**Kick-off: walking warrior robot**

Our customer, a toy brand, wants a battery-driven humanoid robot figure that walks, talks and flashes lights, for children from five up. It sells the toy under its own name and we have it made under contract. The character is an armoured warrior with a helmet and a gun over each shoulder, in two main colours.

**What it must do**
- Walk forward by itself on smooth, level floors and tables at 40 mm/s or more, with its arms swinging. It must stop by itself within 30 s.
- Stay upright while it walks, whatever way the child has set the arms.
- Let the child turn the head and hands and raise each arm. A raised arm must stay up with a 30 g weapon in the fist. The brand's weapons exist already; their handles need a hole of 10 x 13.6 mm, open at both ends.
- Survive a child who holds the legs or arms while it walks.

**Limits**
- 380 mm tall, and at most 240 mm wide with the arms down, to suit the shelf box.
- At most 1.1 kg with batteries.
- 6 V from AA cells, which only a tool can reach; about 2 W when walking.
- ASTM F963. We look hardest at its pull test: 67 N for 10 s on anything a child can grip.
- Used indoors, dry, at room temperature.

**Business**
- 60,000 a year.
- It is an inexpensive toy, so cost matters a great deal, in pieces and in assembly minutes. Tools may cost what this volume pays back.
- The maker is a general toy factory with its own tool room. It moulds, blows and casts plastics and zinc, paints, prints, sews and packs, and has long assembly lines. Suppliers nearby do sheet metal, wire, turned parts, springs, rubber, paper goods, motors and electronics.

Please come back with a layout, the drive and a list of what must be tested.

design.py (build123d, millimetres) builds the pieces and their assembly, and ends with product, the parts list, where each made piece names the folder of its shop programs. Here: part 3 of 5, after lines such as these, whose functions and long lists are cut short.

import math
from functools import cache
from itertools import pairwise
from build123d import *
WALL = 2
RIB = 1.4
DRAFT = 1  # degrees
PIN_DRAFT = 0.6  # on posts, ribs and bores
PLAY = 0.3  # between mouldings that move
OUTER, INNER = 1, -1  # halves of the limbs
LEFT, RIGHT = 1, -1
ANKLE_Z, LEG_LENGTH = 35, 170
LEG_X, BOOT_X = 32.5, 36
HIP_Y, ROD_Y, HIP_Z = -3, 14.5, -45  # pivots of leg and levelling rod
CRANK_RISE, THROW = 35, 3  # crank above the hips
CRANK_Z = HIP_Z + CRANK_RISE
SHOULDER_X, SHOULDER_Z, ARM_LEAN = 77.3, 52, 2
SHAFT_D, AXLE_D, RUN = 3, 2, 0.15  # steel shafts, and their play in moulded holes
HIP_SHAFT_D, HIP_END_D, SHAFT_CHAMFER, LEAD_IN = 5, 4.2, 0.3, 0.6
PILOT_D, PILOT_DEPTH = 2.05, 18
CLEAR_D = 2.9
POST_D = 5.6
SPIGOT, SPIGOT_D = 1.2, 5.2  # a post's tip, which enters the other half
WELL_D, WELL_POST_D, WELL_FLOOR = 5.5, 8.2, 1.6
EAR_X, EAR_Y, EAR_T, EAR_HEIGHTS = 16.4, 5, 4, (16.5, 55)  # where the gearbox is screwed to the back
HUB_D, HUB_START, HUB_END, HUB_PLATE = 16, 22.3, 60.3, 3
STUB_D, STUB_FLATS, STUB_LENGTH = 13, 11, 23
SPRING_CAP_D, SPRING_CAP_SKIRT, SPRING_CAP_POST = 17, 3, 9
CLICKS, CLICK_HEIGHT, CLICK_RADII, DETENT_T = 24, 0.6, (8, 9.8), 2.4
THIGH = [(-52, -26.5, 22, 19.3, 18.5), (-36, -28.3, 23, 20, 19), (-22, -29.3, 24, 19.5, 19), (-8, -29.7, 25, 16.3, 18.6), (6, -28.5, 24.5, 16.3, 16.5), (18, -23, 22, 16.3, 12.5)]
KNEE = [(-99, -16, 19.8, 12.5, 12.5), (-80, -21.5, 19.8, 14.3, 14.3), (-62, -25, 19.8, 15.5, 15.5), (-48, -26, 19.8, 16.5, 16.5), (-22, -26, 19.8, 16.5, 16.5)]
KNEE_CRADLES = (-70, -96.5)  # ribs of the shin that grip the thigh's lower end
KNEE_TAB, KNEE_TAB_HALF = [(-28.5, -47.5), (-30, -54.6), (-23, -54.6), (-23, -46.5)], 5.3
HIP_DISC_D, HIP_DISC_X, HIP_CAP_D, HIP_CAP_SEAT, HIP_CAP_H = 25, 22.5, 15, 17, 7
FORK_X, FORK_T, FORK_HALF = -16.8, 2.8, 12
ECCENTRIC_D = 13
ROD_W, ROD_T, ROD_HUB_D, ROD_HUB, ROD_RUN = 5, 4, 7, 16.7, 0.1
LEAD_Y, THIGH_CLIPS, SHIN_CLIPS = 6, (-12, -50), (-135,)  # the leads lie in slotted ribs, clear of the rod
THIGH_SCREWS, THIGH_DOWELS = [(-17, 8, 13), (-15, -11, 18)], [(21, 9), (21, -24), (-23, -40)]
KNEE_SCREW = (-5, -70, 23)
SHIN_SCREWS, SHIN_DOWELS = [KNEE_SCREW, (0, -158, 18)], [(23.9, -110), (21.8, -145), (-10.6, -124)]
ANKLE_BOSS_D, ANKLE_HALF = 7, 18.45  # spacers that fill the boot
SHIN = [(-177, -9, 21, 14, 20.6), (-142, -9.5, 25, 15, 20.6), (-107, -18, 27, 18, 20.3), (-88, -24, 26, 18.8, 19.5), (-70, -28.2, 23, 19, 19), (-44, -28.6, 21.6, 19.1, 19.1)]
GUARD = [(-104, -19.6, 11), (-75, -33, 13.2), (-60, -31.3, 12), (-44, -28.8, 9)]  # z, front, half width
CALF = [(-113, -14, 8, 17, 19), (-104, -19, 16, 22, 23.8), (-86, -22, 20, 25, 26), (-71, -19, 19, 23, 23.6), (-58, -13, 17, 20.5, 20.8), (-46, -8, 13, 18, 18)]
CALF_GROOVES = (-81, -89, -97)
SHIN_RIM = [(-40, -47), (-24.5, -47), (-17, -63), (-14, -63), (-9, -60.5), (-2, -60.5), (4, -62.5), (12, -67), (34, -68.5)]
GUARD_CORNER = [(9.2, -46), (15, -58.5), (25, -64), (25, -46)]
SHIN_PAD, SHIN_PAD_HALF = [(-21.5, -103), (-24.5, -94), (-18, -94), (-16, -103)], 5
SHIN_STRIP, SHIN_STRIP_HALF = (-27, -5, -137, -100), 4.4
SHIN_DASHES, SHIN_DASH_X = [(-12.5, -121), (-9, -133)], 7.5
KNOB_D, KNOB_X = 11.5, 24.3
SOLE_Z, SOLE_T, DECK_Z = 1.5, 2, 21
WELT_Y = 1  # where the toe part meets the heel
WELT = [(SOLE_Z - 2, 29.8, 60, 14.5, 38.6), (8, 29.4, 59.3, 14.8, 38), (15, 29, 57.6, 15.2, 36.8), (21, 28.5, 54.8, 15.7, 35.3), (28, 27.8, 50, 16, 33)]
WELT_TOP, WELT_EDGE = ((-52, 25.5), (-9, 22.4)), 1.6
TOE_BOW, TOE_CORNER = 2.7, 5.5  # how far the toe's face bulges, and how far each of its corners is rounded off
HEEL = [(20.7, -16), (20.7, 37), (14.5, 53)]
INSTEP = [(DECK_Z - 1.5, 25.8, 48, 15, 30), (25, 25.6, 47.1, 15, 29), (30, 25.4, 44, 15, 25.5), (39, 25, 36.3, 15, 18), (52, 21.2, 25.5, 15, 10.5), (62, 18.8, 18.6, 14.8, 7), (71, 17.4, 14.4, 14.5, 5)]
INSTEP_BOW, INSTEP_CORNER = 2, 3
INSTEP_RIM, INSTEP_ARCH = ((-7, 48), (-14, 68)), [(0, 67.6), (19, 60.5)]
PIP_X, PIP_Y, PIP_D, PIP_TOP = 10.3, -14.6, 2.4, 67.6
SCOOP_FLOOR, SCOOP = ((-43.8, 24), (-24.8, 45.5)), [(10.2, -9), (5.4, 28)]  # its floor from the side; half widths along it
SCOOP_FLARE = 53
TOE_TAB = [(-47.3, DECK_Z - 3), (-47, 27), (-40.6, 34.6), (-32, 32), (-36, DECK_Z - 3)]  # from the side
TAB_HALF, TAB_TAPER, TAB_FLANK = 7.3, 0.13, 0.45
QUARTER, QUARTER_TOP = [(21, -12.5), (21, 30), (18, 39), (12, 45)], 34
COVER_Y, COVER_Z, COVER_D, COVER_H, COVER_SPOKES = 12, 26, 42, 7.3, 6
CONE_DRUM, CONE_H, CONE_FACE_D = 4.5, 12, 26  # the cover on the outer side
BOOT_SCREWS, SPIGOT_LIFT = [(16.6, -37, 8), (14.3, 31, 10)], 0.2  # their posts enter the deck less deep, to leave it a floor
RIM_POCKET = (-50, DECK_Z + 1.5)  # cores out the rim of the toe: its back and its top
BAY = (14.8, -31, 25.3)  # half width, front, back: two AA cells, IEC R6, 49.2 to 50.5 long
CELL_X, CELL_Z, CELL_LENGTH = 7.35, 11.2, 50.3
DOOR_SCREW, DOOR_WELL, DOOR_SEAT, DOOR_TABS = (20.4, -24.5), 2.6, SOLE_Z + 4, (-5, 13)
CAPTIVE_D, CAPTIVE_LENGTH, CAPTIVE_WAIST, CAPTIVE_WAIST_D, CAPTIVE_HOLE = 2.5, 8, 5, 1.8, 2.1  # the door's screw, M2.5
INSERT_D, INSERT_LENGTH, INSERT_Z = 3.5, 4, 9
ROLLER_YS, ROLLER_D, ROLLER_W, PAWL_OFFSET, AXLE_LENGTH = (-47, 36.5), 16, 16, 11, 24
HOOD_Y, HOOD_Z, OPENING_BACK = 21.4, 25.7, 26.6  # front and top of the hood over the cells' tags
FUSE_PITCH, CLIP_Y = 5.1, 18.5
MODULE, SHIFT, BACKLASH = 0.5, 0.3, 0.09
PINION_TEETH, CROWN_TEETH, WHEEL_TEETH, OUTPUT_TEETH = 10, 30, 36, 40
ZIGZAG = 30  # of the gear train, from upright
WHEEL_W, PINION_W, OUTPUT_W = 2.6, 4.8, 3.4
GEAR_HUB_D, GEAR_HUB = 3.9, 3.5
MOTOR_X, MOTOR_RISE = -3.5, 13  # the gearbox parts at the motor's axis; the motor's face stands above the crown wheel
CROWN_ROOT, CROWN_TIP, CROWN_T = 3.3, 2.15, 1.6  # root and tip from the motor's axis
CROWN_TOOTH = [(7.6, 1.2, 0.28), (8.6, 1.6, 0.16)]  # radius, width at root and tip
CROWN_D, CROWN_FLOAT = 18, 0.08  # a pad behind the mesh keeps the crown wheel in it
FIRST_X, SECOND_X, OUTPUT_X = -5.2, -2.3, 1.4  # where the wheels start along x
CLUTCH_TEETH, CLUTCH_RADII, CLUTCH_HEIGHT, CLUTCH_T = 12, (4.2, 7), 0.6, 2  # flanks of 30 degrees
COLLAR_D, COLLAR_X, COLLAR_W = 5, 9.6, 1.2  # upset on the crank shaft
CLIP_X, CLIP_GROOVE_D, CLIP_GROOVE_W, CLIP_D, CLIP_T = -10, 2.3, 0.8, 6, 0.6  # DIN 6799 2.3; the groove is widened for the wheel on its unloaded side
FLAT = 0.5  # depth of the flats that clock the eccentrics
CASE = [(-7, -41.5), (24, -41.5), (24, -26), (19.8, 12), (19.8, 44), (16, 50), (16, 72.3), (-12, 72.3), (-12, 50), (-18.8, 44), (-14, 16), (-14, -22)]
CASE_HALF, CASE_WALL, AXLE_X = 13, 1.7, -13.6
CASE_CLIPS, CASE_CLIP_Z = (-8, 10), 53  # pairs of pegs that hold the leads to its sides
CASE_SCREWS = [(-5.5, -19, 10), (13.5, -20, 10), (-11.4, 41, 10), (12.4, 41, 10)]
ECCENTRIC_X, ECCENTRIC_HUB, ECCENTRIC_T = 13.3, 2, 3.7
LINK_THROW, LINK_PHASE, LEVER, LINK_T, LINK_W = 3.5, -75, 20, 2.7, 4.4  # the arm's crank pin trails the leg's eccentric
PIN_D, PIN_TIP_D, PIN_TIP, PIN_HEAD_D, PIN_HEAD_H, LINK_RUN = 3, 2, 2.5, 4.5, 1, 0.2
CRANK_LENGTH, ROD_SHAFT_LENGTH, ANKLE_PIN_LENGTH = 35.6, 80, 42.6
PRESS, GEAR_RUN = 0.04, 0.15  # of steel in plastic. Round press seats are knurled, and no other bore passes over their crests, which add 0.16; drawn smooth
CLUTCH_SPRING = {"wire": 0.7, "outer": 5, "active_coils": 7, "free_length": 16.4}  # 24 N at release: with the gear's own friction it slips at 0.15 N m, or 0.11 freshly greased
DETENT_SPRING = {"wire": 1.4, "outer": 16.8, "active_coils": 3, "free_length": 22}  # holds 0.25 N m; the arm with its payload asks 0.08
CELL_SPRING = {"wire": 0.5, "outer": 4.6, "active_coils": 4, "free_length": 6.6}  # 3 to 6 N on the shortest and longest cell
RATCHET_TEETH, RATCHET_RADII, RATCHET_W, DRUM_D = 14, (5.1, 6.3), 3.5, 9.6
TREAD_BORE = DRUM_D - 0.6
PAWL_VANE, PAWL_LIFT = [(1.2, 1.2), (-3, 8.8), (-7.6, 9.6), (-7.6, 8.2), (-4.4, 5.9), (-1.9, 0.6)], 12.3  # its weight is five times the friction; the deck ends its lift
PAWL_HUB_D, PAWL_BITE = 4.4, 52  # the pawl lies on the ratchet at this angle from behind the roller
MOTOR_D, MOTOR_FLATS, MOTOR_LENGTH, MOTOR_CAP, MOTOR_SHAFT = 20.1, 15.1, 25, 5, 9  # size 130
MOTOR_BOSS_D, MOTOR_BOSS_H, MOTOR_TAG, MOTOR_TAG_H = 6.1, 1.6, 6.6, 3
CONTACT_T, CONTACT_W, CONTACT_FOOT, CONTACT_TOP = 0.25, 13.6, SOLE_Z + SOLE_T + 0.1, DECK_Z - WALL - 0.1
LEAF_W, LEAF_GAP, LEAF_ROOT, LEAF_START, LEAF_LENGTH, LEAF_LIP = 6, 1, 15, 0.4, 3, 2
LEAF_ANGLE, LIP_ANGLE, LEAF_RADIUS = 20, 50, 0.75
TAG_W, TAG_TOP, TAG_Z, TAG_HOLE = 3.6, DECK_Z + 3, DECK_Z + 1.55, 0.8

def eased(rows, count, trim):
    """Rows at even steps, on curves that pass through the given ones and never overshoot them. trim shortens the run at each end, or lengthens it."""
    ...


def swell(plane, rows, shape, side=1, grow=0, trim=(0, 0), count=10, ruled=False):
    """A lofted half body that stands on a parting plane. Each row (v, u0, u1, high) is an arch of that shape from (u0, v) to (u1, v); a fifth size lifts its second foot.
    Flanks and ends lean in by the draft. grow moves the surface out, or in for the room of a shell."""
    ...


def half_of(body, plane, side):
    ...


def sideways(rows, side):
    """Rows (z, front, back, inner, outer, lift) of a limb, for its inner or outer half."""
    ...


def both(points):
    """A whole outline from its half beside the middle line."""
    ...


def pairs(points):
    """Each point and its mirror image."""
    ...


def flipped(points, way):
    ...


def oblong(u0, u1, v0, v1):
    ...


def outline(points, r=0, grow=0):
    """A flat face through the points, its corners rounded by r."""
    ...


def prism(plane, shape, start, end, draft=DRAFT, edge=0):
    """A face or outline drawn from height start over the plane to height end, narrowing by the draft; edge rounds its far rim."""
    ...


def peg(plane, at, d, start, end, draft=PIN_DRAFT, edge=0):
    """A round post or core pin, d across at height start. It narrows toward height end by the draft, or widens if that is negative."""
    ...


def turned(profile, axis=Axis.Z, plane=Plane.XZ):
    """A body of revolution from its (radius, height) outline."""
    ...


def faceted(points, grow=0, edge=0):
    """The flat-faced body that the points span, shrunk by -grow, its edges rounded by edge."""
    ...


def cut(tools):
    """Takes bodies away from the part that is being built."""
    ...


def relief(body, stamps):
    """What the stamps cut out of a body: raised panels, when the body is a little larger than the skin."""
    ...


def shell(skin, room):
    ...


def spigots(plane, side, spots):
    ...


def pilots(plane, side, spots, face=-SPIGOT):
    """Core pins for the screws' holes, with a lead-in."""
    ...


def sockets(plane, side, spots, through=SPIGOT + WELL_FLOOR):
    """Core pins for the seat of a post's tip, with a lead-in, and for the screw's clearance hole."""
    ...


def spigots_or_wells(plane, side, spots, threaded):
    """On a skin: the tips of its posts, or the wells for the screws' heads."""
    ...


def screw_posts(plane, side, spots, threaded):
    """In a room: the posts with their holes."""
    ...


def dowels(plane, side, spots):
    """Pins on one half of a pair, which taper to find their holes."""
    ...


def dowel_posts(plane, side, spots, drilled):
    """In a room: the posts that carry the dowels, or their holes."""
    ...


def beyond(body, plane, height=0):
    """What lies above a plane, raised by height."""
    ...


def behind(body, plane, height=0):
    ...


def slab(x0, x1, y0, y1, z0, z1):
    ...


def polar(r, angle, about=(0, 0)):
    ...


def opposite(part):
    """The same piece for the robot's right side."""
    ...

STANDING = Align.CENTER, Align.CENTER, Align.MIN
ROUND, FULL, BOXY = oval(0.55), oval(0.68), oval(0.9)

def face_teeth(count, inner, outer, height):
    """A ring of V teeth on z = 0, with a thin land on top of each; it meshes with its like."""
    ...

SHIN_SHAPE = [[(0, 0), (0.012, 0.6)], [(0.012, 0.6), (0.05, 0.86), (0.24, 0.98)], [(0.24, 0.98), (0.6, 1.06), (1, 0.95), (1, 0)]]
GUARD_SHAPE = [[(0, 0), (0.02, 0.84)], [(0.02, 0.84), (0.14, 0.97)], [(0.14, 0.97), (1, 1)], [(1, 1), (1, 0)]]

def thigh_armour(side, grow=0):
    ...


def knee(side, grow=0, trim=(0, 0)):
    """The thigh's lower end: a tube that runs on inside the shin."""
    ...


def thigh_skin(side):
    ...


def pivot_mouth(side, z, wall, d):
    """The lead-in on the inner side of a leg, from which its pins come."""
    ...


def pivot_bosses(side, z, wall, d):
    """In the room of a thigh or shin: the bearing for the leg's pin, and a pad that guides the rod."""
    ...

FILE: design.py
def rod_slot(side, z):
    """Keeps a hub of the rod in line with its pin, and lets it rise and fall with the stride."""
    r, travel = ROD_HUB_D / 2 + PLAY, (ROD_Y - HIP_Y) * THROW / CRANK_RISE
    return prism(Plane.YZ, outline(oblong(ROD_Y - r, ROD_Y + r, z - r - travel, z + r + travel), r - 0.2), side * 5, side * 22, PIN_DRAFT)


def lead_clips(side, heights, floor):
    """In the room of a thigh or shin: ribs that meet at the seam. Those of the inner half, and its floor, are slotted for the leads."""
    cut([prism(Plane.YZ, oblong(LEAD_Y - 2.6, LEAD_Y + 2.6, z - 0.9, z + 0.9), side * 26, 0, PIN_DRAFT) for z in heights])
    if side == INNER:
        add([prism(Plane.YZ, oblong(LEAD_Y - 0.6, LEAD_Y + 0.6, z - 2, z + 2), 0, -3) for z in (*heights, floor + WALL / 2)])


@cache
def thigh_room(side):
    with BuildPart() as room:
        add(thigh_armour(side, -WALL))
        add(knee(side, -WALL, (WALL, 0)))
        add(prism(Plane.YZ, oblong(KNEE_TAB[0][0] + 1.5, -20, KNEE_TAB[1][1] + 1.8, KNEE_TAB[0][1] - 1.6), 0, side * (KNEE_TAB_HALF - WALL), 2))
        add(prism(Plane.YZ, oblong(ROD_Y - ROD_W / 2 - 0.4, ROD_Y + ROD_W / 2 + 0.4, KNEE[0][0] - 1, KNEE[0][0] + 3), 0, side * (ROD_T / 2 + PLAY)))  # guides the rod
        if side == OUTER:
            add(peg(Plane.YZ, (HIP_Y, 0), HIP_DISC_D - 4, 0, HIP_CAP_SEAT - WALL))
            cut(peg(Plane.YZ, (HIP_Y, 0), HIP_DISC_D - 5, HIP_DISC_X, HIP_CAP_SEAT - WALL, DRAFT))
            add(Plane.YZ * Pos(HIP_Y, 0) * turned([(HIP_CAP_D / 2 + 1.7, 10), (HIP_DISC_D / 2 - 1.3, 10), (HIP_DISC_D / 2 - 1.9, HIP_DISC_X - 3), (HIP_CAP_D / 2 + 1.9, HIP_DISC_X - 3)]))  # cores out the disc
            pivot_bosses(side, 0, HIP_CAP_SEAT, HIP_SHAFT_D)
        else:
            add(slab(0, FORK_X + FORK_T, HIP_Y - FORK_HALF - 1.5, HIP_Y + FORK_HALF + 1.5, THIGH[-1][0], CRANK_RISE + 16))
            pivot_bosses(side, 0, -FORK_X, HIP_SHAFT_D)
            add(rod_slot(side, 0))
        lead_clips(side, THIGH_CLIPS, KNEE[0][0])
        screw_posts(Plane.YZ, side, THIGH_SCREWS, side == OUTER)
        dowel_posts(Plane.YZ, side, THIGH_DOWELS, side == INNER)
    return room.part


def make_thigh_outer_left():
    return shell(thigh_skin(OUTER), thigh_room(OUTER))


def make_thigh_inner_left():
    return shell(thigh_skin(INNER), thigh_room(INNER))


def make_thigh_outer_right():
    return opposite(make_thigh_outer_left())


def make_thigh_inner_right():
    return opposite(make_thigh_inner_left())


def ankle_wall(side):
    """From the leg's seam to the face of its spacer in the boot."""
    return ANKLE_HALF + side * (BOOT_X - LEG_X)


def shin_mouth(side, grow=0):
    """What is cut from the top of the shin: its rim, and the notch for the knee's tab."""
    rim = outline([*SHIN_RIM, (SHIN_RIM[-1][0], -38), (SHIN_RIM[0][0], -38)], grow=grow)
    return [prism(Plane.YZ, rim, 0, side * 27, PIN_DRAFT), prism(Plane.YZ, oblong(-36, -20, KNEE_TAB[1][1] - 0.3 - grow, -44), 0, side * (KNEE_TAB_HALF + 0.25 + grow))]


def guard(side, grow=0):
    return swell(Plane.YZ, [(z, front, -10, half) for z, front, half in GUARD], GUARD_SHAPE, side, grow, trim=(12, 12) if grow else (0, 0), ruled=True)


def shank(side, grow=0, trim=(0, 0)):
    return swell(Plane.YZ, sideways(SHIN, side), SHIN_SHAPE, side, grow, trim, 12)


def calf(side, grow=0, trim=(0, 0)):
    return swell(Plane.YZ, sideways(CALF, side), FULL, side, grow, trim)


@cache
def shin_skin(side):
    with BuildPart() as skin:
        add(calf(side))
        core = calf(side, -0.7)
        cut([prism(Plane.YZ, [(-14, z - 3), (16, z + 2), (16, z + 3.1), (-14, z - 1.9)], side * 15, side * 27, 0) - core for z in CALF_GROOVES])
        add(shank(side))
        core = shank(side, -0.5)
        cut([prism(Plane.YZ, oblong(-20, y, z - 0.65, z + 0.65), side * 22, side * SHIN_DASH_X, PIN_DRAFT) - core for y, z in SHIN_DASHES])
        add(guard(side))
        cut(prism(Plane.XZ, flipped(GUARD_CORNER, side), 36, 16, 0))
        add(prism(Plane.YZ, SHIN_PAD, 0, side * SHIN_PAD_HALF, 3, 0.5))
        add(relief(shank(side, 0.6), [prism(Plane.YZ, oblong(*SHIN_STRIP), 0, side * SHIN_STRIP_HALF, 3)]))
        add(peg(Plane.YZ, KNEE_SCREW[:2], KNOB_D, side * 17, side * KNOB_X, 2, 1.5))
        add(peg(Plane.YZ, (HIP_Y, -LEG_LENGTH), ANKLE_BOSS_D, side * (ankle_wall(side) - 6), side * ankle_wall(side)))
        if side == OUTER:
            cut([peg(Plane.YZ, KNEE_SCREW[:2], WELL_D, KNOB_X + 1, KNOB_X - 0.8, 5), peg(Plane.YZ, KNEE_SCREW[:2], WELL_D / 2, KNOB_X, PILOT_DEPTH - SPIGOT + WALL)])  # the dimple cores out the post
            add(dowels(Plane.YZ, side, SHIN_DOWELS))
        else:
            cut(pivot_mouth(side, -LEG_LENGTH, ankle_wall(side), SHAFT_D))
        spigots_or_wells(Plane.YZ, side, SHIN_SCREWS, side == OUTER)
    return skin.part


@cache
def shin_room(side):
    with BuildPart() as room:
        add(shank(side, -WALL, (-1, -1)))
        add(calf(side, -WALL, (9, 12)) - shin_mouth(side, WALL)[0])
        add(guard(side, -WALL))
        if side == OUTER:
            add(peg(Plane.YZ, KNEE_SCREW[:2], KNOB_D - 1.5, 14, KNOB_X - 2.8, 3))  # cores out the knob
        add(shin_mouth(side))
        cut([prism(Plane.YZ, oblong(-36, 30, z - 0.85, z + 0.85), side * 27, 0, PIN_DRAFT) - knee(side, 0.06) for z in KNEE_CRADLES])
        cut(prism(Plane.YZ, oblong(-14, ROD_Y - ROD_HUB_D / 2 - 1.5, SHIN[0][0] - 3, SHIN[0][0] + WALL + 0.3), side * 27, 0, PIN_DRAFT))  # a floor stiffens the ankle
        pivot_bosses(side, -LEG_LENGTH, ankle_wall(side), SHAFT_D)
        add(rod_slot(side, -LEG_LENGTH))
        lead_clips(side, SHIN_CLIPS, SHIN[0][0])
        screw_posts(Plane.YZ, side, SHIN_SCREWS, side == OUTER)
        dowel_posts(Plane.YZ, side, SHIN_DOWELS, side == INNER)
    return room.part


def make_shin_outer_left():
    return shell(shin_skin(OUTER), shin_room(OUTER))


def make_shin_inner_left():
    return shell(shin_skin(INNER), shin_room(INNER))


def make_shin_outer_right():
    return opposite(make_shin_outer_left())


def make_shin_inner_right():
    return opposite(make_shin_inner_left())


def make_hip_cap():
    """Pressed on the knurled end of the hip shaft until that bottoms, it keeps the leg on."""
    r, hole = HIP_CAP_D / 2, (HIP_END_D - PRESS) / 2
    with BuildPart() as cap:
        with BuildSketch(Plane.XZ):
            Polygon((hole + 0.3, 0), (hole + 1.6, 0), (hole + 1.7, HIP_CAP_H - WALL), (r - 1.7, HIP_CAP_H - WALL), (r - 1.6, 0), (r, 0), (r - 0.1, HIP_CAP_H - 1), (r - 1.2, HIP_CAP_H), (0, HIP_CAP_H), (0, HIP_END), (hole, HIP_END), (hole, 0.3), align=None)
        revolve(axis=Axis.Z)
    return cap.part


def sloping(low, high):
    """The plane along x through two (y, z) points."""
    return Plane((0, *low), x_dir=(1, 0, 0), z_dir=(0, low[1] - high[1], high[0] - low[0]))


def toe_plan(z, half, toe, nose, turn, bow, corner):
    """The outline of a boot's front at one height: two sides that turn in, two round corners and a bulging face."""
    knee, side, crown = Vector(nose, bow - toe), Vector(half, -turn), Vector(0, -toe - bow)
    start, end = (knee + (p - knee).normalized() * corner for p in (side, crown))
    crown += Vector(0, -2 * toe - end.Y - crown.Y)
    end = knee + (crown - knee).normalized() * corner
    left = [[Vector(half, WELT_Y), Vector(half, -0.7 * turn), side, start], [start, knee, end]]
    right = [[Vector(-p.X, p.Y) for p in curve[::-1]] for curve in left[::-1]]
    curves = [*left, [end, crown, right[0][0]], *right]
    return Pos(0, 0, z) * Wire([*(Edge.make_bezier(*curve) for curve in curves), Edge.make_line(right[-1][-1], left[0][0])])

def toe_part(rows, bow, corner, grow=0, count=9):
    """Lofted through the rows; grow moves its surface out, or in for the room."""
    rows, plans = eased(rows, count, (0, 0)), []
    for k, (z, half, toe, nose, turn) in enumerate(rows):
        below, above = rows[max(k - 1, 0)], rows[min(k + 1, count - 1)]
        wide, long = (grow * math.hypot(1, (above[i] - below[i]) / (above[0] - below[0])) for i in (1, 2))
        plans.append(toe_plan(z, half + wide, toe + long, nose + grow / 2, turn + grow / 2, bow, corner))
    return Solid.make_loft(plans)


@cache
def instep(grow=0):
    return beyond(toe_part(INSTEP, INSTEP_BOW, INSTEP_CORNER, grow, 12), Plane.XY, DECK_Z)


def scoop(grow=0):
    """The trough down the instep, which runs out at the welt."""
    floor, flare = sloping(*SCOOP_FLOOR).offset(-grow), math.tan(math.radians(SCOOP_FLARE))
    wider = grow * math.tan(math.radians(45 - SCOOP_FLARE / 2))
    rims = [floor.offset(h) * outline(both(SCOOP), grow=wider + h * flare) for h in (0, 9 + grow)]
    return faceted([tuple(corner) for rim in rims for corner in rim.vertices()], edge=0 if grow else 1.5)


def toe_tab(grow=0):
    """Stands on the floor of the scoop, and narrows along it and away from it."""
    spots = [sloping(*SCOOP_FLOOR).to_local_coords(Vector(0, *corner)) for corner in TOE_TAB]
    corners = [(TAB_HALF - TAB_TAPER * spot.Y - TAB_FLANK * spot.Z, *corner) for spot, corner in zip(spots, TOE_TAB)]
    return beyond(faceted(pairs(corners), grow, 0 if grow else 0.9), Plane.XY, DECK_Z)


def instep_arch():
    """What is cut away above the arched top of the instep."""
    (_, crown), (x, z) = INSTEP_ARCH
    r = (x * x + (crown - z) ** 2) / (2 * (crown - z))
    return slab(-30, 30, -30, 5, z - 3, crown + 10) - peg(Plane.XZ, (0, crown - r), 2 * r, -6, 31, 0)


def quarter(grow):
    """The rear of the upper: two round cheeks behind the ankle covers, and the heel cap."""
    with BuildSketch(Plane.YZ) as side_view:
        with Locations((COVER_Y, COVER_Z)):
            Circle(COVER_D / 2 - 0.5 + grow)
        Polygon((-12, DECK_Z - 1), (50, DECK_Z - 1), (50, QUARTER_TOP - 6 + grow), (28, QUARTER_TOP + grow), (COVER_Y, QUARTER_TOP + 8 + grow), (-12, QUARTER_TOP + 8 + grow), align=None)
    return prism(Plane.XY, outline(both(QUARTER), 3 + grow, grow), DECK_Z, 50) & Solid.extrude(Pos(-25, 0, 0) * side_view.sketch.face(), (50, 0, 0))


def ankle_pins():
    return [(y, ANKLE_Z) for y in (HIP_Y, ROD_Y)]


@cache
def boot_upper_skin():
    with BuildPart() as skin:
        add(instep())
        cut([scoop(), instep_arch()])
        add(toe_tab())
        add([peg(Plane.XY, (way * PIP_X, PIP_Y), PIP_D, PIP_TOP - 4, PIP_TOP, edge=0.9) for way in (LEFT, RIGHT)])
        split(bisect_by=sloping(*INSTEP_RIM), keep=Keep.TOP)
        cut(prism(Plane.XY, oblong(-30, 30, COVER_Y - COVER_D / 2 - 0.8, 10), 72, DECK_Z - 1, PIN_DRAFT))
        add(quarter(0))
        cut(prism(Plane.XY, oblong(-18.8, 18.8, HOOD_Y - 2, OPENING_BACK + 0.3), 50, HOOD_Z, PIN_DRAFT))
        add(spigots(Plane.XY.offset(DECK_Z + SPIGOT_LIFT), 1, pairs(BOOT_SCREWS)))
    return skin.part


@cache
def boot_upper_room():
    with BuildPart() as room:
        add(instep(-WALL))
        cut(scoop(WALL))
        add(toe_tab(-WALL))
        cut([prism(Plane.XY, oblong(way * 18, way * 30, COVER_Y - COVER_D / 2 - 0.8 - WALL, 10), 72, DECK_Z - 1, PIN_DRAFT) for way in (LEFT, RIGHT)])
        add(quarter(-WALL))
        add(prism(Plane.XY, outline(oblong(-18.9, 18.9, -15, OPENING_BACK), 2), DECK_Z, INSTEP_RIM[0][1] + 0.5, PIN_DRAFT))
        cut(prism(Plane.XY, oblong(-24, 24, HOOD_Y - 0.3, OPENING_BACK + WALL + 0.1), 50, DECK_Z, PIN_DRAFT))  # hood and wall shut the tags and the fuse in the heel
        add(prism(Plane.XY, oblong(-18.6, 18.6, HOOD_Y + RIB, OPENING_BACK + 3), DECK_Z, HOOD_Z - 1.2))
        add([prism(Plane.XY, oblong(lead_x(k) - 0.6, lead_x(k) + 0.6, HOOD_Y - 1, HOOD_Y + 2), DECK_Z, TAG_Z + 0.6) for k in (1, -1)])
        x, y, _ = BOOT_SCREWS[0]
        cut([prism(Plane.XY, flipped([(x - 1.5, y - 2), (x + 2, y + 1.5), (x + 8, y + 0.5), (x - 0.5, y - 8)], way), 36, DECK_Z) for way in (LEFT, RIGHT)])  # ties the toe's posts to the wall
        screw_posts(Plane.XY.offset(DECK_Z + SPIGOT_LIFT), 1, pairs(BOOT_SCREWS), True)
    return room.part


def boot_upper_pins(way):
    """The side cores for the ankle pins, with a lead-in, and for the peg of the cover."""
    r, mouth = (SHAFT_D - PRESS) / 2, ANKLE_PIN_X - 0.4
    pin = turned([(0, 17), (r, 17), (r, mouth), (r + 0.4, mouth + 0.4), (r + 0.6, 45), (0, 45)])
    return [along_x(0, spot, 0, way) * pin for spot in ankle_pins()] + [peg(Plane.YZ, (COVER_Y, COVER_Z), SHAFT_D + 0.1, way * 17, way * 45, -PIN_DRAFT)]


def make_boot_upper():
    with BuildPart() as upper:
        add(shell(boot_upper_skin(), boot_upper_room()))
        cut(boot_upper_pins(LEFT) + boot_upper_pins(RIGHT))
    return upper.part


def cover_hub(top):
    """On an ankle cover whose face lies at that height: the spokes of its sunk centre, and its peg."""
    with PolarLocations(0, COVER_SPOKES):
        add(prism(Plane.XY, oblong(3.5, 10.5, -0.8, 0.8), top - 0.8, top - 0.1, 10))
    add(peg(Plane.XY, (0, 0), SHAFT_D + 2 * (top - 3) * math.tan(math.radians(PIN_DRAFT)), top - 1.5, -1.8, edge=0.4))


def cover_face(top):
    """The (radius, height) outline of a cover's centre, from under it out to the edge of its sunk ring."""
    return [(0, top - WALL), (0, top), (4, top), (4.3, top - 0.6), (9.7, top - 0.6), (10, top)]


@cache
def make_ankle_cover():
    """The flat cover on a boot's inner side."""
    r = COVER_D / 2
    with BuildPart() as cover:
        with BuildSketch(Plane.XZ):
            with BuildLine():
                Polyline((r - 0.1, 4.2), (r, 0), (r - 1.8, 0), (r - 2, 3.4), (r - 4.3, COVER_H - WALL), *cover_face(COVER_H), (r - 4, COVER_H))
                RadiusArc((r - 4, COVER_H), (r - 0.1, 4.2), 5)
            make_face()
        revolve(axis=Axis.Z)
        cover_hub(COVER_H)
        cut([peg(Plane.XY, (way * (HIP_Y - COVER_Y), ANKLE_Z - COVER_Z), PIN_HEAD_D + 0.4, 0, PIN_HEAD_H + 0.4) for way in (LEFT, RIGHT)])  # the front ankle pin clocks it
    return cover.part


@cache
def make_ankle_cone():
    """The cover on a boot's outer side: a short drum that runs out in a cone."""
    r, face = COVER_D / 2, CONE_FACE_D / 2
    with BuildPart() as cone:
        with BuildSketch(Plane.XZ) as section:
            Polygon((r, 0), (r - 0.1, CONE_DRUM), (face, CONE_H), *cover_face(CONE_H)[::-1], (face - 0.8, CONE_H - WALL), (r - 2, CONE_DRUM - 0.8), (r - 1.8, 0), align=None)
            fillet([v for v in section.vertices() if v.X > face - 1 and v.Y > 1], 1.2)
        revolve(axis=Axis.Z)
        cover_hub(CONE_H)
    return cone.part


@cache
def welt(grow=0):
    """Toe part and heel of the black base. The toe part has a sloping top with a rounded edge."""
    top = sloping(*WELT_TOP)
    with BuildPart() as base:
        add(behind(toe_part(WELT, TOE_BOW, TOE_CORNER, grow), top))
        if not grow:
            fillet([edge for edge in base.faces().sort_by(Axis.Z)[-1].edges() if edge.center().Y < 0], WELT_EDGE)
        split(bisect_by=sloping((WELT_Y - 1.2, SOLE_Z), (WELT_TOP[1][0] - 0.6, DECK_Z)).offset(-grow), keep=Keep.TOP)
        add(prism(Plane.XY, outline(both(HEEL), 3 + grow, grow), SOLE_Z - 1, DECK_Z))
        split(bisect_by=Plane.XY.offset(SOLE_Z), keep=Keep.TOP)
    return base.part


def lead_x(pole):
    """Where a boot's lead starts: plus at the fuse's second leg, minus at its tag."""
    return CELL_X - FUSE_PITCH if pole > 0 else -CELL_X


def pin_ys():
    return [y + step for y in ROLLER_YS for step in (0, PAWL_OFFSET)]


@cache
def boot_base_skin():
    with BuildPart() as skin:
        add(welt())
        _, half, toe, nose, turn = INSTEP[0]
        cut(Solid.make_loft([toe_plan(z, half + gap, toe + gap, nose + gap, turn + gap, INSTEP_BOW, INSTEP_CORNER) for z, gap in ((DECK_Z, 0.25), (DECK_Z + 6, 0.45))], True))  # the upper's bed
        cut(sockets(Plane.XY.offset(DECK_Z + SPIGOT_LIFT), -1, pairs(BOOT_SCREWS), WALL + SPIGOT_LIFT))
        add(prism(Plane.XY, oblong(-2.2, -2.2 + RIB, HOOD_Y + RIB + 0.3, OPENING_BACK + 3), DECK_Z, HOOD_Z - 1.4))  # parts the two poles
        add([peg(Plane.XY, (lead_x(k) + way * 1.35, CLIP_Y), 2, DECK_Z, DECK_Z + 2.8, edge=0.5) for k in (1, -1) for way in (LEFT, RIGHT)])  # they grip the leads
    return skin.part


@cache
def boot_base_room():
    half, front, back = BAY
    low, top, axle_z = SOLE_Z + SOLE_T, DECK_Z - WALL, ROLLER_D / 2
    with BuildPart() as room:
        add(behind(welt(-WALL), Plane.XY, top))
        add(welt(-WALL) & prism(Plane.XY, oblong(-20, 20, -62, RIM_POCKET[0]), top, RIM_POCKET[1], 5))
        cut(prism(Plane.XY, oblong(-half - RIB, half + RIB, front - RIB, back + RIB), top + 1, low, PIN_DRAFT))
        add(prism(Plane.XY, oblong(-half - 0.1, half + 0.1, front - 0.1, back + 0.1), SOLE_Z, top, 0.5))
        for y, way in ((front, 1), (back, -1)):  # guides of the contacts, which also keep a reversed cell off the plus contact
            cut([prism(Plane.XY, oblong(x0, x1, y + way * 0.95, y + way * 2.15), top + 1, top - 6.5, PIN_DRAFT) for x0, x1 in ((-half - 1, 2.2 - half), (half - 2.2, half + 1), (-2.2, 2.2))])
        cut(slab(-0.5, 0.5, back - 1.2, back + 1, top - 3, top + 1))
        cut([prism(Plane.XY, oblong(-half - 0.5, half + 0.5, y - 0.6, y + 0.6), top + 1, CELL_Z + 7.25, 0) for y in (front + 12, back - 12)])
        add([slab(x - 2.2, x + 2.2, back - 1, back, top - 1, DECK_Z + 0.5) for x in (-CELL_X, CELL_X)])
        for y in ROLLER_YS:
            cut([prism(Plane.XY, oblong(way * (ROLLER_W / 2 + 0.1), way * (ROLLER_W / 2 + 2.3), y - (14 if y < 0 else 4.5), y + PAWL_OFFSET + 4.6), top + 4, low, PIN_DRAFT) for way in (LEFT, RIGHT)])
        r = (AXLE_D + RUN) / 2
        add([prism(Plane.YZ, outline(oblong(y - r, y + r, SOLE_Z + 0.2, axle_z + AXLE_D / 2), r - 0.05), -ROLLER_W / 2 - 2.6, ROLLER_W / 2 + 2.6, 0) for y in pin_ys()])
        add([prism(Plane.XY, oblong(-half - RIB - 1, -half + 1, y - 3.4, y + 3.4), SOLE_Z, low + 2.2) for y in DOOR_TABS])
        cut([peg(Plane.XY, DOOR_SCREW, 2 * INSERT_D, DOOR_SEAT, top + 1, -PIN_DRAFT), prism(Plane.XY, oblong(half + 0.5, DOOR_SCREW[0], DOOR_SCREW[1] - 2, DOOR_SCREW[1] + 2), top + 1, DOOR_SEAT + 0.3, PIN_DRAFT)])
        r, floor = INSERT_D / 2, INSERT_Z + INSERT_LENGTH
        add(Pos(*DOOR_SCREW) * turned([(0, DOOR_SEAT), (r + 0.6, DOOR_SEAT), (r + 0.3, INSERT_Z - 0.3), (r, INSERT_Z), (r, floor), (r - 0.3, floor), (r - 0.4, top), (0, top)]))
    return room.part


def make_boot_base():
    return shell(boot_base_skin(), boot_base_room())


def door_outline():
    half, front, back = BAY
    x, y = DOOR_SCREW
    return [(-half, front + 1.2), (x + 3.4, front + 1.2), (x + 4.2, y + 4), (half, y + 4), (half, back - 1.2), (-half, back - 1.2)]


def sole_screws():
    return [(x, y, DECK_Z - SOLE_Z - 8) for x, y, _ in pairs(BOOT_SCREWS)]


@cache
def make_sole():
    """Closes the base from below: its fingers keep the axles in their slots."""
    low, deck = SOLE_Z + SOLE_T, Plane.XY.offset(DECK_Z)
    with BuildPart() as sole:
        add(behind(welt(-WALL - 0.2), Plane.XY, low))
        add([peg(Plane.XY, (x, y), WELL_POST_D - 0.1, low, DECK_Z - WALL) for x, y, _ in sole_screws()])
        add([prism(Plane.XY, oblong(way * (ROLLER_W / 2 + 0.4), way * (ROLLER_W / 2 + 2), y - 0.9, y + 0.9), low, ROLLER_D / 2 - AXLE_D / 2 - PLAY) for y in pin_ys() for way in (LEFT, RIGHT)])
        cut(sole_holes())
    return sole.part


def sole_holes():
    holes = [prism(Plane.XY, outline(oblong(-ROLLER_W / 2 - 0.2, ROLLER_W / 2 + 0.2, y - 7.2, y + 7.2), 1), SOLE_Z, SOLE_Z + SOLE_T) for y in ROLLER_YS]
    holes.append(prism(Plane.XY, outline(door_outline(), 0.5, 0.15), SOLE_Z, SOLE_Z + SOLE_T, 0))
    for x, y, _ in sole_screws():
        holes += [peg(Plane.XY, (x, y), WELL_D + 0.2, SOLE_Z, DECK_Z - WALL - WELL_FLOOR), peg(Plane.XY, (x, y), CLEAR_D, DECK_Z - WALL - WELL_FLOOR, DECK_Z - WALL, 0)]
    return holes


STAGE = MODULE * (PINION_TEETH + WHEEL_TEETH) / 2
SECOND_AT = polar(MODULE * (PINION_TEETH + OUTPUT_TEETH) / 2, 90 - ZIGZAG)
FIRST_AT = polar(STAGE, 90 + ZIGZAG, SECOND_AT)
CROWN_AT = polar(STAGE, 90, FIRST_AT)
MOTOR_Y, MOTOR_Z = CROWN_AT[0], CROWN_AT[1] + MOTOR_RISE
CROWN_X = MOTOR_X - CROWN_ROOT - CROWN_T
CASE_INSIDE = CASE_HALF - CASE_WALL
HIP_BOSS_X = LEG_X + FORK_X - 0.2
CASE_PLANE = Plane.YZ.offset(MOTOR_X)
CLUTCH_X = OUTPUT_X + OUTPUT_W + CLUTCH_HEIGHT
CLUTCH_LENGTH = COLLAR_X - CLUTCH_X
ROLLER_LENGTH, TREAD_W = ROLLER_W - PLAY, ROLLER_W - RATCHET_W - 1.6
HIP_SHOULDER, HIP_END = LEG_X + HIP_CAP_SEAT + PLAY, 5.2
ANKLE_PIN_X = ANKLE_PIN_LENGTH / 2 - PIN_HEAD_H / 2
PIN_SHOULDER = PLAY + LINK_T + RUN
LINK_X = ECCENTRIC_X + ECCENTRIC_HUB + ECCENTRIC_T + PLAY
LINK_LENGTH = round(math.hypot(LEVER + HIP_Y, SHOULDER_Z - CRANK_Z), 1)
DETENT_X = HUB_END + WALL + CLICK_HEIGHT
CLUTCH_SPRING["fitted_length"] = OUTPUT_X - CLIP_X
PLUS_FACE = 0.05 + CONTACT_T + LEAF_LENGTH * math.sin(math.radians(LEAF_ANGLE)) + (2 * LEAF_RADIUS + CONTACT_T) * (1 - math.cos(math.radians(LEAF_ANGLE)))  # from the wall of the bay
CELL_SPRING["fitted_length"] = round(BAY[2] - BAY[1] - PLUS_FACE - CELL_LENGTH - 0.05 - CONTACT_T, 3)
DETENT_SPRING["fitted_length"] = HUB_END + STUB_LENGTH - SPRING_CAP_SKIRT - DETENT_X - DETENT_T


def involute_gear(teeth, shift):
    """The outline of a spur gear of 20 degrees, with a tooth on the x axis."""
    pitch, pressure = MODULE * teeth / 2, math.radians(20)
    base, root, tip = pitch * math.cos(pressure), pitch - MODULE * (1.25 - shift), pitch + MODULE * (min(1, 1.2 - shift) + shift)
    thick = MODULE * (math.pi / 2 + 2 * shift * math.tan(pressure)) - BACKLASH / 2

    def half(r):
        rolled = math.acos(min(base / r, 1))
        return math.degrees(thick / 2 / pitch + math.tan(pressure) - pressure - math.tan(rolled) + rolled)

    start, edges = max(base, root), []
    for k in range(teeth):
        middle = k * 360 / teeth
        rise, fall = ([polar(r, middle + way * half(r)) for r in (start, (2 * start + tip) / 3, tip)] for way in (-1, 1))
        edges += [Edge.make_three_point_arc(*rise), Edge.make_line(rise[2], fall[2]), Edge.make_three_point_arc(*fall[::-1])]
        gap = [fall[0], polar(root, middle + half(start)), polar(root, middle + 360 / teeth - half(start)), polar(start, middle + 360 / teeth - half(start))]
        edges += [Edge.make_line(a, b) for a, b in zip(gap, gap[1:]) if math.dist(a, b) > 1e-6]
    return Face(Wire(edges))


def bore(d, start, end):
    """A hole along z with a lead-in at its start."""
    lead = math.copysign(0.3, end - start)
    return turned([(0, start), (d / 2 + 0.3, start), (d / 2, start + lead), (d / 2, end), (0, end)])


def long_bore():
    """Through a roller or pawl: it widens behind the land that grips the axle."""
    r, land = (AXLE_D - PRESS) / 2, ROLLER_LENGTH - 6
    return turned([(0, 0), (r + 0.5, 0), (r + 0.2, 0.3), (r + 0.08, land - 0.3), (r, land), (r, ROLLER_LENGTH), (0, ROLLER_LENGTH)])


def make_pinion():
    with BuildPart() as pinion:
        extrude(involute_gear(PINION_TEETH, SHIFT), PINION_W)
        cut(bore(AXLE_D - PRESS, 0, PINION_W))
    return pinion.part


def make_crown_wheel():
    high = CROWN_ROOT - CROWN_TIP
    with BuildPart() as wheel:
        Cylinder(CROWN_D / 2, CROWN_T, align=STANDING)
        tooth = faceted([(r, way * width / 2, z) for r, root, tip in CROWN_TOOTH for width, z in ((root, CROWN_T), (tip, CROWN_T + high)) for way in (1, -1)])
        with PolarLocations(0, CROWN_TEETH):
            add(tooth)
        extrude(Plane.XY.offset(CROWN_T) * involute_gear(PINION_TEETH, SHIFT), PINION_W)
        cut(bore(AXLE_D + GEAR_RUN, 0, CROWN_T + PINION_W))
    return wheel.part


def compound_bore():
    r = (AXLE_D + GEAR_RUN) / 2
    return turned([(0, -GEAR_HUB), (r + 0.2, -GEAR_HUB), (r + 0.1, -0.3), (r, 0), (r, WHEEL_W + PINION_W), (0, WHEEL_W + PINION_W)])


def make_compound_gear():
    with BuildPart() as gear:
        extrude(involute_gear(WHEEL_TEETH, -SHIFT), WHEEL_W)
        extrude(Plane.XY.offset(WHEEL_W) * involute_gear(PINION_TEETH, SHIFT), PINION_W)
        add(peg(Plane.XY, (0, 0), GEAR_HUB_D, 0, -GEAR_HUB))
        cut(compound_bore())
    return gear.part


def make_output_gear():
    """Loose on the crank shaft; its face teeth drive the clutch disc."""
    with BuildPart() as gear:
        extrude(involute_gear(OUTPUT_TEETH, -SHIFT), OUTPUT_W)
        add([Pos(0, 0, OUTPUT_W) * tooth for tooth in face_teeth(CLUTCH_TEETH, *CLUTCH_RADII, CLUTCH_HEIGHT)])
        cut(bore(SHAFT_D + GEAR_RUN, 0, OUTPUT_W))
    return gear.part


def make_clutch_disc():
    with BuildPart() as disc:
        Cylinder(CLUTCH_RADII[1] + 0.5, CLUTCH_T, align=STANDING)
        add(peg(Plane.XY, (0, 0), 2 * SHAFT_D + 0.6, CLUTCH_T, CLUTCH_LENGTH))
        add([Rot(180, 0, 180 / CLUTCH_TEETH) * tooth for tooth in face_teeth(CLUTCH_TEETH, *CLUTCH_RADII, CLUTCH_HEIGHT)])
        cut(bore(SHAFT_D - PRESS, CLUTCH_LENGTH, 0))
    return disc.part


def coil(spring):
    with BuildPart() as tube:
        with BuildSketch():
            Circle(spring["outer"] / 2)
            Circle(spring["outer"] / 2 - spring["wire"], mode=Mode.SUBTRACT)
        extrude(amount=spring["fitted_length"])
    return tube.part


def make_clutch_spring():
    return coil(CLUTCH_SPRING)


def make_detent_spring():
    return coil(DETENT_SPRING)


def make_cell_spring():
    return coil(CELL_SPRING)


def eccentric_bore():
    """A blind D, whose flat lies opposite the throw; the shaft's end stops on its floor."""
    depth, flat = CRANK_LENGTH / 2 - ECCENTRIC_X, SHAFT_D / 2 - FLAT
    return bore(SHAFT_D - PRESS, 0, depth) - prism(Plane.XZ, [(-3, 0), (-flat - 0.3, 0), (-flat, 0.3), (-flat, depth), (-3, depth)], -3, 3, 0)


def make_eccentric_left():
    """The disc rocks the leg; the pin in its face works the arm's link."""
    top = ECCENTRIC_HUB + ECCENTRIC_T
    with BuildPart() as eccentric:
        with BuildSketch(Plane.XY.offset(ECCENTRIC_HUB)):
            with Locations((THROW, 0)):
                Circle(ECCENTRIC_D / 2)
        extrude(amount=ECCENTRIC_T, taper=PIN_DRAFT)
        Cylinder(3, ECCENTRIC_HUB, align=STANDING)
        cut(eccentric_bore())
        cut(Pos(*polar(LINK_THROW, LINK_PHASE)) * bore(PIN_TIP_D - PRESS, top, ECCENTRIC_HUB + 0.9))
    return eccentric.part


def make_eccentric_right():
    return make_eccentric_left().mirror(Plane.XY)


def link_holes():
    return [Pos(x, 0) * bore(PIN_D + LINK_RUN, 0, LINK_T) for x in (0, LINK_LENGTH)]


def rod_holes():
    """A land in each eye, behind a funnel that catches the pin wherever the hub lies in its slot."""
    r = (SHAFT_D + ROD_RUN) / 2
    return [Pos(x, 0) * turned([(0, 0), (r, 0), (r, 2.9), (r + 0.13, ROD_HUB - 1.6), (ROD_HUB_D / 2 - 0.8, ROD_HUB), (0, ROD_HUB)]) for x in (0, LEG_LENGTH)]


def bar(length, eye, width, thick):
    """A flat link along x, with an eye at each end."""
    with BuildPart() as link:
        with BuildSketch():
            with Locations((length / 2, 0)):
                Rectangle(length, width)
            with Locations((0, 0), (length, 0)):
                Circle(eye / 2)
        extrude(amount=thick, taper=DRAFT)
    return link.part


def make_arm_link():
    with BuildPart() as link:
        add(bar(LINK_LENGTH, LINK_W + 2.2, LINK_W, LINK_T))
        cut(link_holes())
    return link.part


def make_levelling_rod():
    """Its hubs stand in slots of the leg's inner halves, where they can be seen and held."""
    with BuildPart() as rod:
        add(bar(LEG_LENGTH, ROD_HUB_D + 0.5, ROD_W, ROD_T))
        add([peg(Plane.XY, (x, 0), ROD_HUB_D, ROD_T, ROD_HUB) for x in (0, LEG_LENGTH)])
        cut(rod_holes())
    return rod.part


def keyed_round(d, flats):
    with BuildSketch() as section:
        Circle(d / 2)
        Rectangle(d + 1, flats, mode=Mode.INTERSECT)
    return section.face()


def hub_bore():
    long, r, inner = HUB_END - HUB_START, HUB_D / 2 - 1.9, STUB_D / 2 - 2.2
    end = long + STUB_LENGTH
    return turned([(0, 0), (r, 0), (r - 0.35, long - 4), (inner, long - 1), (inner - 0.22, end - WALL), (CLEAR_D / 2, end - WALL), (CLEAR_D / 2, end), (0, end)])


def make_shoulder_hub():
    """A lever with the pin for its link, the tube that turns in the torso, and the stub that runs on through the arm and keys the detent."""
    long, journal = HUB_END - HUB_START, WALL + 0.3
    with BuildPart() as hub:
        with BuildSketch():
            Circle(HUB_D / 2 + 2.5)
            with Locations((-LEVER / 2, 0)):
                SlotCenterToCenter(LEVER, 7)
        extrude(amount=HUB_PLATE)
        add(peg(Plane.XY, (-LEVER, 0), PIN_D, 0, LINK_X - HUB_START, edge=0.6))
        add(peg(Plane.XY, (0, 0), HUB_D + 0.7, HUB_PLATE, long, 0.55))
        add(peg(Plane.XY, (0, 0), STUB_D + 0.1, long, long + journal))
        add(prism(Plane.XY, Rot(0, 0, 90) * keyed_round(STUB_D, STUB_FLATS + 0.1), long + journal, long + STUB_LENGTH, 0.5))
        cut(hub_bore())
    return hub.part


def make_spring_cap():
    """Screwed on the stub from inside the hub. Its skirt seats the spring, and is the arm's outer journal."""
    r, seat, post = SPRING_CAP_D / 2, STUB_D / 2 - 0.1, POST_D / 2
    with BuildPart() as cap:
        with BuildSketch(Plane.XZ):
            Polygon((0, 0), (seat - 0.03, 0), (seat, 0.4 - SPRING_CAP_SKIRT), (seat + 0.4, -SPRING_CAP_SKIRT), (r, -SPRING_CAP_SKIRT), (r - 0.05, WALL - 0.5), (r - 0.55, WALL), (post, WALL), (post - 0.1, SPRING_CAP_POST), (0, SPRING_CAP_POST), align=None)
        revolve(axis=Axis.Z)
        cut(pilots(Plane.XY, 1, [(0, 0, SPRING_CAP_POST)], 0))
    return cap.part


def detent_hole():
    return prism(Plane.XY, Rot(0, 0, 90) * keyed_round(STUB_D + PLAY, STUB_FLATS + 0.1 + PLAY), 0, DETENT_T, 0)


@cache
def make_detent():
    with BuildPart() as detent:
        Cylinder(CLICK_RADII[1] + 0.2, DETENT_T, align=STANDING)
        add([Rot(180, 0, 0) * tooth for tooth in face_teeth(CLICKS, *CLICK_RADII, CLICK_HEIGHT)])
        cut(detent_hole())
    return detent.part


def case_shafts():
    return [(0, 0), (0, -CRANK_RISE), (ROD_Y - HIP_Y, -CRANK_RISE)]


def gear_seats():
    """Each gear's axis, with the x of its two faces."""
    width = WHEEL_W + PINION_W
    return [(CROWN_AT, CROWN_X, CROWN_X + CROWN_T + PINION_W), (FIRST_AT, FIRST_X - GEAR_HUB, FIRST_X + width), (SECOND_AT, SECOND_X - GEAR_HUB, SECOND_X + width)]


def ear(side, z, hug):
    """A forked ear between two cheeks, which brace it and may reach back by hug to grip the post of the back."""
    front, seat, root, gap = EAR_Y - HIP_Y, EAR_Y - HIP_Y + EAR_T, side * (CASE_HALF - 1), POST_D / 2 + 0.1
    with BuildPart() as lug:
        add(prism(Plane.YZ, oblong(front, seat, z - 2, z + 2), root, side * (EAR_X - CLEAR_D / 2), 0.55))
        for way in (1, -1):
            finger = [(seat, CLEAR_D / 2), *[(seat, gap), (seat + hug, gap)] * bool(hug), (seat + hug, gap + RIB), (front - 7, gap + RIB), (front - 7, gap), (front, gap), (front, CLEAR_D / 2)]
            add(prism(Plane.YZ, [(y, z + way * v) for y, v in finger], root, side * (EAR_X + 2.5), 0.55))
    return lug.part


@cache
def gearbox_skin(side):
    with BuildPart() as skin:
        add(prism(Plane.YZ, outline(CASE, 4), MOTOR_X, side * CASE_HALF, DRAFT, 1))
        add([ear(side, z - CRANK_Z, hug) for z, hug in zip(EAR_HEIGHTS, (3.5, 0))])
        add([peg(Plane.YZ, (y, CASE_CLIP_Z + way * 2.1), 2.4, side * (CASE_HALF - 1), side * (CASE_HALF + 3.6), edge=0.5) for y in CASE_CLIPS for way in (1, -1)])
        add([peg(Plane.YZ, spot, HIP_SHAFT_D + 2 * WALL, side * (CASE_HALF - 1), side * HIP_BOSS_X) for spot in case_shafts()[1:2]])
        if side == RIGHT:
            add([peg(Plane.YZ, at, 5, 1 - CASE_HALF, AXLE_X - 1.3) for at, *_ in gear_seats()])
        spigots_or_wells(CASE_PLANE, side, case_screws(side), side == LEFT)
    return skin.part


def case_screws(side):
    return [(y, z, CASE_HALF - side * MOTOR_X) for y, z, _ in CASE_SCREWS]


def shaft_seat(at, d, end):
    """A core pin from the parting to x = end: its last 3 mm carry the shaft, and the rest widens to lead it in."""
    land = end - math.copysign(2.9, end)
    return [peg(Plane.YZ, at, d, land, end, 0), peg(Plane.YZ, at, d + 0.1, land, MOTOR_X, -PIN_DRAFT)]


@cache
def gearbox_room(side):
    wall, top = side * CASE_INSIDE, MOTOR_Z + MOTOR_LENGTH
    with BuildPart() as room:
        add(prism(Plane.YZ, outline(CASE, 4 - CASE_WALL, -CASE_WALL), MOTOR_X, wall))
        cut(prism(Plane.YZ, oblong(-20, 22, MOTOR_Z - WALL, MOTOR_Z), wall + side, MOTOR_X, 0.55))  # the motor's shelf
        if side == LEFT:
            cut([prism(Plane.YZ, oblong(MOTOR_Y + y - 0.9, MOTOR_Y + y + 0.9, MOTOR_Z - 1, top + 1), wall + 1, MOTOR_X + MOTOR_FLATS / 2 + 0.05, PIN_DRAFT) for y in (-4, 4)])
        else:
            cut(prism(Plane.YZ, oblong(MOTOR_Y - 2, MOTOR_Y + 2, CROWN_AT[1] + CROWN_D / 2 - 2.4, MOTOR_Z - 1), wall - 1, CROWN_X - CROWN_FLOAT, PIN_DRAFT))
        vent = 6 if side == RIGHT else 2
        add(prism(Plane.YZ, outline(oblong(MOTOR_Y - vent, MOTOR_Y + vent, MOTOR_Z + 4, top - 9.5), 1), wall - side, side * (CASE_HALF + 0.5)))  # cools the motor
        can = Plane((MOTOR_X, MOTOR_Y, 0), x_dir=(0, 1, 0), z_dir=(0, 0, 1))
        cut(prism(Plane.YZ, oblong(-20, 22, top - 7.6, top - 5.8), wall + side, MOTOR_X, 0.55) - prism(can, keyed_round(MOTOR_D + 0.1, MOTOR_FLATS + 0.1), MOTOR_Z, top, 0))  # seats its tail
        add(half_of(peg(Plane.XY, (MOTOR_X, MOTOR_Y), MOTOR_BOSS_D + 0.1, MOTOR_Z - WALL - 1, MOTOR_Z + 1, 0), CASE_PLANE, side))
        add(prism(Plane.YZ, oblong(MOTOR_Y - 8.2, MOTOR_Y + 8.2, top - 1, top + 3), MOTOR_X, MOTOR_X + side * 3.6))  # for its tags
        for at, right, left in gear_seats():
            face = left + RUN if side == LEFT else right - RUN
            cut(peg(Plane.YZ, at, 4.3, face, wall + side, -PIN_DRAFT))
            add(shaft_seat(at, AXLE_D + 0.05, AXLE_X - 0.1 if side == RIGHT else AXLE_X + AXLE_LENGTH + 0.1))
        for k, at in enumerate(case_shafts()):
            d = HIP_SHAFT_D if k == 1 else SHAFT_D
            if k:
                cut(peg(Plane.YZ, at, HIP_SHAFT_D + 2.4, wall - side * (3 if side == LEFT else 1), wall + side, -PIN_DRAFT))
            add(shaft_seat(at, d + (-PRESS if k and side == LEFT else GEAR_RUN), side * (HIP_BOSS_X if k == 1 else CASE_HALF)))
        screw_posts(CASE_PLANE, side, case_screws(side), side == LEFT)
    return room.part


def make_gearbox_left():
    return shell(gearbox_skin(LEFT), gearbox_room(LEFT))


def make_gearbox_right():
    return shell(gearbox_skin(RIGHT), gearbox_room(RIGHT))


def wire_length(d, length):
    """Cut from bright wire and chamfered, along z from 0."""
    with BuildPart() as shaft:
        Cylinder(d / 2, length, align=STANDING)
        chamfer(shaft.edges().filter_by(GeomType.CIRCLE), SHAFT_CHAMFER)
    return shaft.part


def crank_profile():
    """About the middle of the shaft, with the collar against which the clutch disc is pressed."""
    r, collar, end, edge = SHAFT_D / 2, COLLAR_D / 2, CRANK_LENGTH / 2, SHAFT_CHAMFER
    return [(0, -end), (r - edge, -end), (r, edge - end), (r, COLLAR_X), (collar, COLLAR_X), (collar, COLLAR_X + COLLAR_W), (r, COLLAR_X + COLLAR_W), (r, end - edge), (r - edge, end), (0, end)]


def make_crank_shaft():
    """A groove takes the clip behind the clutch spring; flats on opposite sides set the eccentrics half a turn apart."""
    with BuildPart() as shaft:
        with BuildSketch(Plane.XZ):
            Polygon(*crank_profile(), align=None)
            add(outline(oblong(CLIP_GROOVE_D / 2, SHAFT_D, CLIP_X - CLIP_T, CLIP_X - CLIP_T + CLIP_GROOVE_W)), mode=Mode.SUBTRACT)
        revolve(axis=Axis.Z)
        cut([slab(-way * (SHAFT_D / 2 - FLAT), -way * SHAFT_D, -SHAFT_D, SHAFT_D, way * ECCENTRIC_X, way * CRANK_LENGTH) for way in (LEFT, RIGHT)])
    return shaft.part


def hip_shaft_profile():
    r, end, edge, tip = HIP_SHAFT_D / 2, HIP_END_D / 2, SHAFT_CHAMFER, HIP_SHOULDER + HIP_END
    half = [(r, HIP_SHOULDER - 1), (end, HIP_SHOULDER), (end, tip - edge), (end - edge, tip), (0, tip)]
    return [*[(x, -z) for x, z in half[::-1]], *half]


def make_hip_shaft():
    """Its ends are reduced behind a cone, so that their knurls pass the legs' bearings."""
    with BuildPart() as shaft:
        with BuildSketch(Plane.XZ):
            Polygon(*hip_shaft_profile(), align=None)
        revolve(axis=Axis.Z)
    return shaft.part


def make_rod_shaft():
    return wire_length(SHAFT_D, ROD_SHAFT_LENGTH)


def pin_head():
    head = PIN_HEAD_D / 2
    return [(PIN_D / 2, 0), (head, 0), (head, PIN_HEAD_H - 0.3), (head - 0.3, PIN_HEAD_H), (0, PIN_HEAD_H)]


def ankle_pin_profile():
    return [(0, -ANKLE_PIN_LENGTH), (PIN_D / 2 - 0.8, -ANKLE_PIN_LENGTH), (PIN_D / 2, 0.9 - ANKLE_PIN_LENGTH), *pin_head()]


def make_ankle_pin():
    with BuildPart() as pin:
        with BuildSketch(Plane.XZ):
            Polygon(*ankle_pin_profile(), align=None)
        revolve(axis=Axis.Z)
    return pin.part


def make_axle():
    return wire_length(AXLE_D, AXLE_LENGTH)


def link_pin_profile():
    """The link runs on its shoulder, which stops on the eccentric."""
    r, tip = PIN_TIP_D / 2, -PIN_SHOULDER - PIN_TIP
    return [(0, tip), (r - 0.3, tip), (r, tip + 0.3), (r, -PIN_SHOULDER - 0.2), (r + 0.2, -PIN_SHOULDER), (PIN_D / 2, -PIN_SHOULDER), *pin_head()]


def make_link_pin():
    with BuildPart() as pin:
        with BuildSketch(Plane.XZ):
            Polygon(*link_pin_profile(), align=None)
        revolve(axis=Axis.Z)
    return pin.part

@cache
def make_roller():
    """A ratchet wheel and the drum for the tread; along z from 0."""
    root, tip = RATCHET_RADII
    with BuildPart() as roller:
        with BuildSketch():
            Polygon(*[polar(r, (k + share) * 360 / RATCHET_TEETH) for k in range(RATCHET_TEETH) for r, share in ((root, 0), (tip, 0), (tip, 0.15))], align=None)
        extrude(amount=RATCHET_W, taper=PIN_DRAFT)
        add(peg(Plane.XY, (0, 0), DRUM_D + 0.1, RATCHET_W, ROLLER_LENGTH, 0.5))
        cut(long_bore())
    return roller.part


def make_tread():
    with BuildPart() as tread:
        Cylinder(ROLLER_D / 2, TREAD_W, align=STANDING)
        fillet(tread.edges().filter_by(GeomType.CIRCLE), 0.8)
        Cylinder(TREAD_BORE / 2, ROLLER_W, align=STANDING, mode=Mode.SUBTRACT)
    return tread.part


def make_pawl():
    """Falls by the weight of its vane into the ratchet, whose axis lies at -x; it lets the roller turn forward only."""
    about = (-PAWL_OFFSET, 0)
    root, tip = RATCHET_RADII
    nose = [polar(root + 0.08, PAWL_BITE - 1.5, about), polar(tip + 0.4, PAWL_BITE - 1.5, about)]
    with BuildPart() as pawl:
        with BuildSketch():
            Polygon((1, 1.7), (-4.4, 5.2), nose[1], nose[0], polar(tip + 0.15, PAWL_BITE - 20, about), (-1.5, -1.2), align=None)
            Circle(PAWL_HUB_D / 2 + 0.1)
        extrude(amount=RATCHET_W - 0.5)
        add(peg(Plane.XY, (0, 0), PAWL_HUB_D, RATCHET_W - 0.5, ROLLER_LENGTH))
        add(prism(Plane.XY, PAWL_VANE, 0, ROLLER_LENGTH, PIN_DRAFT))
        cut(long_bore())
    return pawl.part


def door_holes():
    return [peg(Plane.XY, DOOR_SCREW, WELL_D - 0.2, SOLE_Z, SOLE_Z + DOOR_WELL), peg(Plane.XY, DOOR_SCREW, CAPTIVE_HOLE, SOLE_Z + DOOR_WELL, DOOR_SEAT, 0)]


def make_cell_door():
    """Hooks over the sole with two tabs, and is held by a captive screw: its thread is driven once through the narrow hole, in which its waist then floats."""
    low = SOLE_Z + SOLE_T
    with BuildPart() as door:
        add(prism(Plane.XY, outline(door_outline(), 0.5), low, SOLE_Z))
        split(bisect_by=Plane((-BAY[0] + 0.1, 0, low), z_dir=(1, 0, 0.4)))  # a bevel lets it swing in
        add(peg(Plane.XY, DOOR_SCREW, WELL_D + 2, low, DOOR_SEAT))
        add([prism(Plane.XY, oblong(-BAY[0] - 2.2, -BAY[0] + 2, y - 3, y + 3), low, low + 1.3) for y in DOOR_TABS])
        cut(door_holes())
    return door.part


def contact_parts(width, leaves, tag):
    """A plate, with an arched leaf where a cell's plus pole bears, seen from the cell: x across, y up, z toward the cell."""
    with BuildPart() as contact:
        with BuildSketch():
            add(outline(oblong(-width / 2, width / 2, CONTACT_FOOT, CONTACT_TOP)))
            for x in leaves:
                add(outline(oblong(x - LEAF_W / 2 - LEAF_GAP, x + LEAF_W / 2 + LEAF_GAP, 0, LEAF_ROOT)), mode=Mode.SUBTRACT)
            if tag:
                add(outline(oblong(-TAG_W / 2, TAG_W / 2, CONTACT_TOP - 1, TAG_TOP)))
                with Locations((0, TAG_Z)):
                    Circle(TAG_HOLE / 2, mode=Mode.SUBTRACT)
        extrude(amount=CONTACT_T)
        for x in leaves:
            extrude(Plane.YZ.offset(x - LEAF_W / 2) * leaf_section(), LEAF_W, dir=(1, 0, 0))
    return contact.part


def leaf_section():
    """From its root down: a short straight, a bend toward the cell, the leaf, a bend back, and the lip that leads the cell in and stands on the wall."""
    t, r, edges = CONTACT_T, LEAF_RADIUS, []
    at, heading = Vector(LEAF_ROOT, t / 2), 180
    ends = lambda p, a: [p + Vector(*polar(t / 2, a + turn)) for turn in (90, -90)]
    edges.append(Edge.make_line(*ends(at, heading)))
    for length, bend in ((LEAF_START, -LEAF_ANGLE), (LEAF_LENGTH, LIP_ANGLE), (LEAF_LIP, 0)):
        far = at + Vector(*polar(length, heading))
        edges += [Edge.make_line(a, b) for a, b in zip(ends(at, heading), ends(far, heading))]
        at = far
        if bend:
            toward = math.copysign(90, bend)
            centre = at + Vector(*polar(r + t / 2, heading + toward))
            stations = [ends(centre + Vector(*polar(r + t / 2, heading - toward + bend * f)), heading + bend * f) for f in (0, 0.5, 1)]
            edges += [Edge.make_three_point_arc(*points) for points in zip(*stations)]
            at, heading = (stations[2][0] + stations[2][1]) / 2, heading + bend
    return Face(Wire([*edges, Edge.make_line(*ends(at, heading))]))


def make_plus_contact():
    return contact_parts(CONTACT_W, [0], True)


def make_minus_contact():
    return contact_parts(CONTACT_W, [], True)
